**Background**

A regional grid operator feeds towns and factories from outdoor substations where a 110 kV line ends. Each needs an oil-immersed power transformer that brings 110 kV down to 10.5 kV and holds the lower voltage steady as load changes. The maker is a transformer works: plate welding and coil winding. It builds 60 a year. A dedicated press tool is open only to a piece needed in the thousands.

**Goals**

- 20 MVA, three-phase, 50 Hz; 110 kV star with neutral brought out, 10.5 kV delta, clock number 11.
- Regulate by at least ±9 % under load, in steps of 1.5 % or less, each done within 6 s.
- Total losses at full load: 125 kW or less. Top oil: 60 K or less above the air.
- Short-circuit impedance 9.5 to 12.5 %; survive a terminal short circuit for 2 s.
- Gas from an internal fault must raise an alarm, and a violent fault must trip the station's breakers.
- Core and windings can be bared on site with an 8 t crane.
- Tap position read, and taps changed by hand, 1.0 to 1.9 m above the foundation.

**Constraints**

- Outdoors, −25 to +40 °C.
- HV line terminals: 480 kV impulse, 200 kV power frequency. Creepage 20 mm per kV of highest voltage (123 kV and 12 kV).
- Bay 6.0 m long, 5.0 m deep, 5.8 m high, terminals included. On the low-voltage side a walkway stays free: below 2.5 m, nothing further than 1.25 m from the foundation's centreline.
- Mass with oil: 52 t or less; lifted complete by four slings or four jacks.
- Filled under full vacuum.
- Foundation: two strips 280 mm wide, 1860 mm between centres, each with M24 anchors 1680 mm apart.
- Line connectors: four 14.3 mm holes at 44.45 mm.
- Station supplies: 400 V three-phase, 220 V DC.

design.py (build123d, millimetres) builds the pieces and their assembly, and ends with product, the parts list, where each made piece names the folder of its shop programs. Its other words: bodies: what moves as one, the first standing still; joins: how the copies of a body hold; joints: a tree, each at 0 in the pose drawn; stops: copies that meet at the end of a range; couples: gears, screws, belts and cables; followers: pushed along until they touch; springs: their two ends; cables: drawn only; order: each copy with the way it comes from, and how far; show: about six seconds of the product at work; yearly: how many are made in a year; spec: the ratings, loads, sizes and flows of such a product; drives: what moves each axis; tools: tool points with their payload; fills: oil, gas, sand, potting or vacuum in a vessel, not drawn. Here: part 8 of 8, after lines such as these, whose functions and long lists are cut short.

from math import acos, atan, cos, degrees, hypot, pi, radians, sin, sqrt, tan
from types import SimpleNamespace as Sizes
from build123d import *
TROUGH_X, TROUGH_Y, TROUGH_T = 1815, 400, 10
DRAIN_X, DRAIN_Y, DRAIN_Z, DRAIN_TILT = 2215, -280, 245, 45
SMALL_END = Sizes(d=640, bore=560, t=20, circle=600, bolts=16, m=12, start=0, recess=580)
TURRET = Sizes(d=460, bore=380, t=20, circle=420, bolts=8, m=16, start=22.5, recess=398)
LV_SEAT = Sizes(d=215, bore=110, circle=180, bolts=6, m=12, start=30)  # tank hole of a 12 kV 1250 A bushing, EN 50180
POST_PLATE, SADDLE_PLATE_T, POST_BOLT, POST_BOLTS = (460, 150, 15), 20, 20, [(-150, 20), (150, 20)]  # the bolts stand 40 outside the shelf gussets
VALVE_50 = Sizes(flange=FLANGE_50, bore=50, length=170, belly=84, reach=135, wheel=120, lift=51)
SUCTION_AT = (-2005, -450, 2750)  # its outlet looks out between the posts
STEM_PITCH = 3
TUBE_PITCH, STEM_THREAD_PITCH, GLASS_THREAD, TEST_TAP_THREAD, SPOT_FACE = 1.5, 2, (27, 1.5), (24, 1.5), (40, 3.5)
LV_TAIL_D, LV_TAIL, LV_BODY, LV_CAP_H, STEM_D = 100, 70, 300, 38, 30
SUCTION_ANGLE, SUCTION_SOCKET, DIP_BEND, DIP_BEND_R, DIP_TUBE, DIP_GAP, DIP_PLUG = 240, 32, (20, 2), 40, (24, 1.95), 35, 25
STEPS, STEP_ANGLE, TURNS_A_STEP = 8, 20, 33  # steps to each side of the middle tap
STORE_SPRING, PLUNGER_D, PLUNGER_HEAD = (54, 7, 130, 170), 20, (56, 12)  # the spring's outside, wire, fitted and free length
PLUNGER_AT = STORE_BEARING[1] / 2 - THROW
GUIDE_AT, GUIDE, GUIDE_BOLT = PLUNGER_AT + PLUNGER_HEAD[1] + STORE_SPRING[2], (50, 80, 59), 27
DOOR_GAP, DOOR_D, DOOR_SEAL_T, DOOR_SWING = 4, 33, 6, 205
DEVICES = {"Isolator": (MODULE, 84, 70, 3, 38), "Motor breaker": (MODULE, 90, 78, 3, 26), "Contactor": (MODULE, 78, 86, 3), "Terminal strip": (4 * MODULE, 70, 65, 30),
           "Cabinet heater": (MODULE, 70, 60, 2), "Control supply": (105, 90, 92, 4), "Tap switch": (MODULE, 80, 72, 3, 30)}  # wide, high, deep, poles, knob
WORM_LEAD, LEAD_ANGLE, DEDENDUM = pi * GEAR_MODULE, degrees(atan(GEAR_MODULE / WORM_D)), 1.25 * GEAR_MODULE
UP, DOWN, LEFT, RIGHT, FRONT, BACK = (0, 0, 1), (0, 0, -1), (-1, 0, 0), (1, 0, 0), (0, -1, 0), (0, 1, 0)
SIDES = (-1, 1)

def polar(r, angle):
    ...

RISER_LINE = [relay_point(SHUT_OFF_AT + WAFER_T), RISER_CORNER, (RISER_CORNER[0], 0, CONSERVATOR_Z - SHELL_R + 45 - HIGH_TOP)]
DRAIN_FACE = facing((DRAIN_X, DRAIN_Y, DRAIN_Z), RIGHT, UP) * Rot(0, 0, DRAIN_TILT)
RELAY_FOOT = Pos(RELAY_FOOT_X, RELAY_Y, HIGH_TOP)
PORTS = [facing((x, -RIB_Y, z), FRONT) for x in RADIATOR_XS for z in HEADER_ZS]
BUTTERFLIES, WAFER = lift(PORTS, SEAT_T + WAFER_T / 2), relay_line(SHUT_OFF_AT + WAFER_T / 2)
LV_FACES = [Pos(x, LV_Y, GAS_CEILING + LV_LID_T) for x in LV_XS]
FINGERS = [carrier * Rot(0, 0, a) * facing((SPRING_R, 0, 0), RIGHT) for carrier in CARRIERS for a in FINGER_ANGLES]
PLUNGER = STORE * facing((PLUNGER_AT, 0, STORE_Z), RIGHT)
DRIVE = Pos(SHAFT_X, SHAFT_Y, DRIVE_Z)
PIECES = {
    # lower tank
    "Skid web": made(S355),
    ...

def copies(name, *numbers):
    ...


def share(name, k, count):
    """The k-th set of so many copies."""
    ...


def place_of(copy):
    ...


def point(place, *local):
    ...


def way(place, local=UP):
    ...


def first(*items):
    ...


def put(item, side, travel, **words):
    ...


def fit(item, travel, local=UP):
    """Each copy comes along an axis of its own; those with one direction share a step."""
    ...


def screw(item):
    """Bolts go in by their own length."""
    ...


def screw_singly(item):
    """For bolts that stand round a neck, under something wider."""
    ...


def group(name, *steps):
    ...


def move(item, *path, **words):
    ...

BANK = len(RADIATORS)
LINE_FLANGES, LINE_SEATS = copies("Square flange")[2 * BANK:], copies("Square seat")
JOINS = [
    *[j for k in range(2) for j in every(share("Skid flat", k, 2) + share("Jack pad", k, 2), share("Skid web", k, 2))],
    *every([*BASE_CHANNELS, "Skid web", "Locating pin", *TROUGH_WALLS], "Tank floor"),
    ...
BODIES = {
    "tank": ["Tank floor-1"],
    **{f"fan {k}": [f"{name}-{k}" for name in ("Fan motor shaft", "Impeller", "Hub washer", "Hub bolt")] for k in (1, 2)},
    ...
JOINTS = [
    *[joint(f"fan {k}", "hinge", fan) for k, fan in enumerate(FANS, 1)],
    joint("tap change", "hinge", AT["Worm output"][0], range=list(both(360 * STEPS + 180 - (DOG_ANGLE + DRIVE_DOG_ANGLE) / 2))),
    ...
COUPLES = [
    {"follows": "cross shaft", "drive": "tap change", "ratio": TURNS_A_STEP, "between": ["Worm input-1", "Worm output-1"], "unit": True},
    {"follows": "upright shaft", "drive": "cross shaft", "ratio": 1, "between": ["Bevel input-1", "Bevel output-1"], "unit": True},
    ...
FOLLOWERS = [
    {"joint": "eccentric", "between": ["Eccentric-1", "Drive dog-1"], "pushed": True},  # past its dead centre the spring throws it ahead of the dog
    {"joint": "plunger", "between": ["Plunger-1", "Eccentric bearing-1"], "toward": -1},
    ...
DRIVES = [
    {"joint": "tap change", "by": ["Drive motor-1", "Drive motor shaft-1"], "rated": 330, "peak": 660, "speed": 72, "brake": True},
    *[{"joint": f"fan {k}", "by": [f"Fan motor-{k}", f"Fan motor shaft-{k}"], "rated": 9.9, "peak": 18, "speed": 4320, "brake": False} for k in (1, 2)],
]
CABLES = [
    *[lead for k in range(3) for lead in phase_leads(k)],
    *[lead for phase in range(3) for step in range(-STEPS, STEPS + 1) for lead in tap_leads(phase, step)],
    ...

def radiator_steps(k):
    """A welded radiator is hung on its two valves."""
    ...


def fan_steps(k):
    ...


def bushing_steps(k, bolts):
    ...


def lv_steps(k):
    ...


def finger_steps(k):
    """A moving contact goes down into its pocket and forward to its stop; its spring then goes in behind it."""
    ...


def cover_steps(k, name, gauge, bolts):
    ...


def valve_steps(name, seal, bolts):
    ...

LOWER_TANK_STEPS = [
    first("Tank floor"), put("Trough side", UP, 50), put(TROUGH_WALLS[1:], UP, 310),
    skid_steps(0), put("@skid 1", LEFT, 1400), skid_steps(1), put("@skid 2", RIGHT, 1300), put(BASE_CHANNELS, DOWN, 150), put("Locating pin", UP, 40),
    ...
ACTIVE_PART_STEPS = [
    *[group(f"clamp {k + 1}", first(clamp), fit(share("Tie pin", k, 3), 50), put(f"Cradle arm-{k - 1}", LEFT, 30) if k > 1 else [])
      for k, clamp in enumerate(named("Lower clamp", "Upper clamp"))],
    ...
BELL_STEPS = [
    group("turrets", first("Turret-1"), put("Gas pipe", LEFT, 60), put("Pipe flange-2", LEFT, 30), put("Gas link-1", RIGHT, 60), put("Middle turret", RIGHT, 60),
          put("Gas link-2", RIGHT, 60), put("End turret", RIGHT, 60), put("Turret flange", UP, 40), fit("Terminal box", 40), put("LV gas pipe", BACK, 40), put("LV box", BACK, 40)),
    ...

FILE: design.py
TAP_CHANGER_STEPS = [
    group("rotor", first("Rotor tube"), put("Contact carrier", UP, 1400), put("Star bar", UP, 800), put("Transition resistor", UP, 30),
          *map(finger_steps, range(len(FINGERS))),
          put("Lower journal", DOWN, 80), put("Upper journal", UP, 80), put("Geneva wheel", UP, 200),
          put(["Bearing inner-1", "Bearing outer-1"], DOWN, 30), put(["Bearing inner-2", "Bearing outer-2"], UP, 30)),
    group("eccentric", first("Eccentric"), put("Eccentric bearing", UP, 40)),
    group("spring store", first("Plunger"), fit("Store spring", 200), fit("Plunger guide", 60, RIGHT), fit("Dashpot piston", 60), fit("Piston screw", 70)),
    group("head gear", first("Selector cover"), put(["Shaft seal", "Eye bolt", "Bursting disc", copies("Bleed screw")[-1]], UP, 20),
          put(["Worm case", "Worm output", "Worm input"], UP, 200), screw(share("Gear box bolt", 0, 4)),
          put("Drive dog", DOWN, 170), fit("Dog pin", 50), put("@eccentric", DOWN, 160), put("Geneva crank", DOWN, 50), put("Geneva pin", DOWN, 40), fit("Crank pin", 60),
          put("@spring store", DOWN, 80), screw("Guide bolt")),
    group("tap changer head", first("Selector head"), put("Surge stub", LEFT, 50), put("Pipe flange-3", LEFT, 30), put("Suction pipe", (*polar(1, SUCTION_ANGLE), 0), 50),
          put("Tapped pipe flange-1", LEFT, 30), move("Dip bend", (*polar(-35, SUCTION_ANGLE), 0), (0, 0, 220))),
    put("Selector gasket-1", UP, 30), put("@tap changer head", UP, 200), screw("Head screw"), screw("Collar screw"),
    put("@rotor", UP, 1750), put("Selector gasket-2", UP, 30), put("@head gear", UP, 220), screw("Selector bolt"),
    fit("Pipe gasket-3", 20), put(["Suction valve", "Suction wheel"], LEFT, 700),
    *[move(bolt, (-32, 0, 0), (0, *(0.75 * v for v in tuple(place_of(bolt).position - SUCTION_AT)[1:])), (-700, 0, 0)) for bolt in share("Pipe bolt", 2, 4)],
]

FITTING_STEPS = [
    put("Current transformer", UP, 420), fit("Transformer bolt", 420), put(["Turret gasket", "Neutral gasket", "Relief gasket"], UP, 30),
    *[bushing_steps(k, share("Turret bolt", k, TURRET.bolts)) for k in range(3)], bushing_steps(3, "Neutral bolt"), *map(lv_steps, range(3)),
    fit("Hand hole gasket", 20), fit("Hand hole cover", 20), screw("Hand hole bolt"), fit(copies("Bleed screw")[:-1], 15),
    fit("Manhole gasket", 20), fit("Manhole cover", 20), screw("Manhole bolt"), put(["Relief valve", "Relief disc"], UP, 40), screw("Relief bolt"),
    put("Thermometer", FRONT, 80), screw("Thermometer bolt"), put(["Sampling cock", "Rating plate"], FRONT, 40),
]

CONSERVATOR_STEPS = [
    *[group(f"post {k + 1}", first(share("Post", k, 1)), put(f"Post plate-{2 * k + 1}", DOWN, 30), put(f"Post plate-{2 * k + 2}", UP, 30)) + put(f"@post {k + 1}", UP, 250)
      for k in range(2)],
    *[move(share("Post bolt", k, len(POST_BOLTS)), (0, 0, 400), (0, -200 * side, 0), (-800, 0, 0)) for k, side in enumerate(SIDES)],
    group("conservator", first("Conservator shell"), move("Inner pipe", (0, 0, 150), (0, -1100, 0)), put("Conservator head", FRONT, 230), put("Small shell", FRONT, 30),
          put("Small flange", FRONT, 40), put("Big flange", BACK, 40), put(["Saddle", "Nozzle", "Riser pipe"], DOWN, 80), put(["Breather pipe", "Vent pipe"], DOWN, 920),
          put(["Saddle plate", "Pipe flange-1"], DOWN, 30), put(["Welding socket-2", *copies("Lifting eye")[BANK:]], UP, 30), fit(LINE_SEATS[1], 40, DOWN),
          cover_steps(0, "Small", "Small", copies("Cover bolt")[:SMALL_END.bolts]), cover_steps(1, "Big", "Level", copies("Cover bolt")[SMALL_END.bolts:]), fit("Filler plug", 27)),
    put("@conservator", UP, 500), put("Breather", DOWN, 40),
    *[move(share("Post bolt", k, len(POST_BOLTS)), (0, 0, -600), (0, -200 * side, 0), (-800, 0, 0)) for k, side in enumerate(SIDES, 2)],
    valve_steps("conservator valve", "Pipe gasket-1", share("Pipe bolt", 0, 4)), valve_steps("compartment valve", "Pipe gasket-2", share("Pipe bolt", 1, 4)),
    put("Pipe gasket-5", LEFT, 20), put("Surge relay", LEFT, 20), screw(share("Pipe bolt", 4, 4)), put("Pipe union", DOWN, 50),
    group("feed", first("Feed pipe"), put("Pipe flange-4", RIGHT, 30)), move("@feed", (0, 0, -40), (-100, 0, 0)), put("Pipe gasket-6", UP, 130), screw(share("Pipe bolt", 5, 4)),
    fit(["Wafer valve", "Wafer disc"], 100, DOWN),
    group("spool", first("Spool pipe"), fit(LINE_FLANGES[2], 40, DOWN), fit(LINE_FLANGES[3], 40)), put("@spool", way(WAFER, DOWN), 40), screw("Wafer bolt"),
    fit("Square gasket-2", 20, DOWN), fit("Gas relay", 30, DOWN), screw(share("Relay bolt", 0, 4)),
    group("relay pipe", first("Relay pipe"), fit(LINE_FLANGES[0], 40, DOWN), fit(LINE_FLANGES[1], 40), put("Gas branch", RIGHT, 110), put("Tapped pipe flange-2", RIGHT, 30)),
    put("Square gasket-1", UP, 20), put("@relay pipe", UP, 330), put("Bellows", FRONT, 220), put(copies("Square gasket", 3, 4), FRONT, 220),
    screw_singly(share("Relay bolt", 1, 4)), screw(copies("Relay bolt")[8:]),
    put("Pipe gasket-4", UP, 130), screw(share("Pipe bolt", 3, 4)),
]

DRIVE_STEPS = [
    group("cross drive", first("Cross shaft"), fit(share("Coupling", 1, 2), 40, DOWN)), put("@cross drive", FRONT, 60),
    put(["Bevel case", "Bevel input", "Bevel output"], FRONT, 150), screw(share("Gear box bolt", 1, 4)),
    group("upright drive", first("Upright shaft"), fit(share("Coupling", 0, 2), 40, DOWN)), put("@upright drive", DOWN, 60),
    group("control gear", first("Control frame"), put("Step bracket", UP, 120), put("Gear bush-1", LEFT, 20), put("Gear bush-3", BACK, 20),
          *[put([f"Switch body-{k}", f"Switch roller-{k}"], DOWN, 50) for k in (1, 2, 3)], put(share("Switch nut", 0, 3), UP, 120),
          put(["Step wheel", "Control worm-2"], UP, 100), put("Step shaft", RIGHT, 160), put("Gear bush-2", RIGHT, 20), fit(copies("Gear pin", 2, 3), 40),
          put(["Position wheel", "Limit cam"], UP, 100), put("Position shaft", FRONT, 340), put("Gear bush-4", FRONT, 20), put(copies("Gear pin", 4, 5), UP, 60),
          put("Dial", FRONT, 20), put(["Indicator hand", "Step counter", "Pilot lamp"], FRONT, 60), put("Lamp nut", BACK, 60)),
    group("cabinet", first("Cabinet back"), put("DIN rail", FRONT, 20), put("Cabinet shell", FRONT, 30), put("Hinge pin half", LEFT, 30), put("Door switch tab", FRONT, 20),
          put("Door seal", FRONT, 20), put(["Frame pad", "Cable gland", "Earth stud-1"], BACK, 30), put("Toothed washer-1", FRONT, 340), put(["Gland nut", "Earth nut-1"], FRONT, 340),
          move("Drive gasket", (0, 0, -20), (0, -300, 0)), move(["Drive motor", "Drive motor shaft", "Lay shaft", "Hand shaft"], (0, 0, -70), (0, -300, 0)), screw("Drive motor bolt"),
          move("@control gear", (0, 0, -70), (0, -350, 0)),
          move("Indicator bolt-1", (0, -18, 0), (-70, 0, 0), (0, -330, 0)), move("Indicator bolt-2", (0, -18, 0), (60, 0, 0), (0, -330, 0)),
          move("Control worm-1", (0, 0, -120), (0, -200, 0), lead=WORM_LEAD, at=point(DRIVE)), move("Gear pin-1", (0, -24, 0), (100, 0, 0), (0, -200, 0)),
          move(["Switch body-4", "Switch roller-4"], (0, 50, 0), (-60, 0, 0), (0, -120, 0)), put("Switch nut-4", FRONT, 50),
          put(list(DEVICES), FRONT, 340)),
    move("@cabinet", (0, 0, -50), (0, -300, 0)), screw("Cabinet bolt"), fit("Coupling pin", 58),
    group("door leaf", first("Door"), put("Door rim", BACK, 20), put("Hinge eye half", LEFT, 30), put("Earth stud-2", DOWN, 20), put("Toothed washer-2", UP, 30),
          put("Earth nut-2", UP, 30), put("Window pane", BACK, 50), put(["Window frame", "Door plate", "Crank cap"], FRONT, 20)),
    *[put([f"Catch base-{k}", f"Catch lever-{k}"], RIGHT, 60) for k in (1, 2)], *[move(bolt, (-22, 0, 0), (0, -100, 0)) for bolt in copies("Catch bolt")],
    move("@door leaf", (0, 0, 16), (0, -100, 0), aside=dict.fromkeys(copies("Catch lever"), [60, 0, 0])),
]

ORDER = [step for steps in (*LOWER_TANK_STEPS, *ACTIVE_PART_STEPS, *BELL_STEPS, *TAP_CHANGER_STEPS, *FITTING_STEPS, *CONSERVATOR_STEPS, *DRIVE_STEPS,
                            *map(radiator_steps, range(BANK)), *map(fan_steps, range(2))) for step in steps]

# The relief valve lifts at 0.55 bar; four jacks or four slings share 46.5 t.
TANK_BAR, QUARTER_WEIGHT = 0.55, 114_000
FLOWS = [{"of": "mineral oil", "bar": TANK_BAR, "in": start, "out": end, "open": dict.fromkeys(valves, opened), "shut": dict.fromkeys(valves, shut), "bore": clear}
         for start, end, valves, opened, shut, clear in (
    (point(PORTS[1], 0, 0, 5), point(PORTS[0], 0, 0, 5), ["radiator valve 1", "radiator valve 2"], 0, 90, 6),
    (point(RELAY_FOOT, 0, 0, 5), point(RELAY_FOOT, *Vector(RISER_LINE[-1]) - (0, 0, 10)), ["relay valve"], 0, 90, 30),
    (point(DRAIN_FACE, 0, 0, TROUGH_X - DRAIN_X), point(DRAIN_FACE, 0, 0, VALVE_50.length - 5), ["drain valve"], 360 * VALVE_50.lift / STEM_PITCH, 0, VALVE_50.bore))]
LOADS = [{"in": "Front wall-1", "bar": TANK_BAR}, *({"on": copy, "newtons": QUARTER_WEIGHT, "way": list(UP)} for copy in ("Jack pad-1", "Trunnion-1"))]

product = {
    "name": "Oil-immersed power transformer, 20 MVA, 110/10.5 kV",
    "yearly": 60,
    "pieces": {name: piece if "bought" in piece else {"folder": name.lower().replace(" ", "_"), **piece} for name, piece in PIECES.items()},
    "bodies": BODIES,
    "joins": JOINS,
    "joints": JOINTS,
    "stops": [{"joint": "door", "at": DOOR_SWING, "between": ["Hinge eye half-1", "Cabinet shell-1"]}],
    "couples": COUPLES,
    "followers": FOLLOWERS,
    "springs": [{"copy": "Store spring-1", "from": ["plunger", point(PLUNGER, 0, 0, PLUNGER_HEAD[1])], "to": ["tank", point(PLUNGER, 0, 0, GUIDE_AT - PLUNGER_AT)]}],
    "drives": DRIVES,
    "cables": CABLES,
    "order": ORDER,
    "show": [
        {"move": {"catch 1": 90, "catch 2": 90}, "seconds": 0.6},
        {"move": {"door": 115}, "seconds": 1.4},
        {"move": {"tap change": 840, "fan 1": 1800, "fan 2": -1800}, "seconds": 4, "steady": True},
    ],
    # At 20 C the oil stands at the middle of each gauge and sight glass. An HV bushing keeps 2.2 litres of nitrogen over it and the neutral 1.3, three times what their oil swells.
    # The tap changer is full to its cover and up the feed pipe. The bell's figure takes in the 730 litres of the radiators
    "fills": [{"in": vessel, "of": "mineral oil", "litres": litres}
              for vessel, litres in (("Tank floor-1", 1100), ("Front wall-1", 11_550), ("Conservator shell-1", 900), ("Selector vessel-1", 163), ("Selector head-1", 23),
                                     ("Feed pipe-1", 1), ("Small shell-1", 26), *((copy, 10) for copy in copies("HV porcelain")), ("Neutral porcelain-1", 4))],
    "spec": {
        "size": [5450, 4600, 4840], "grams": 42_000_000, "watts_lost": 108_200,
        "volts": 110_000, "amps": 105, "hz": 50, "ka": 1.0, "bil_kv": 480, "cooling": "ONAN/ONAF",
        "ip": "IP54",  # of the cabinet alone
        "mates": [["Square flange-1", "radiator"], ["Butterfly valve-1", "radiator seat"], ["HV terminal-1", "NEMA pad 4"], ["LV terminal-1", "NEMA pad 4"],
                  ["LV lid-1", f"PCD {LV_SEAT.circle}", point(LV_FACES[0]), list(UP)], ["LV stem-1", f"M{STEM_D}x{STEM_THREAD_PITCH}"],
                  ["DIN rail-1", "DIN rail"], ["Motor breaker-1", "DIN foot"], ["Cabinet back-1", "gland hole M50"], ["Cable gland-1", "gland M50"],
                  ["Dial-1", "22 mm hole"], ["Pilot lamp-1", "22 mm device"]],
        "hot": {"Cabinet heater-1": 65},
        "flows": FLOWS,
        "loads": LOADS,
        "swap": {"pull": list(UP), "grip": "Trunnion-1", "release": "anchor bolts", "live": False, "tools": True},
        "work": [{"drive": "tap change", "by": "motor", "out": "selector", "travel": 2 * STEPS * STEP_ANGLE, "newtons": 60_000, "rated": 330_000}],
    },
}
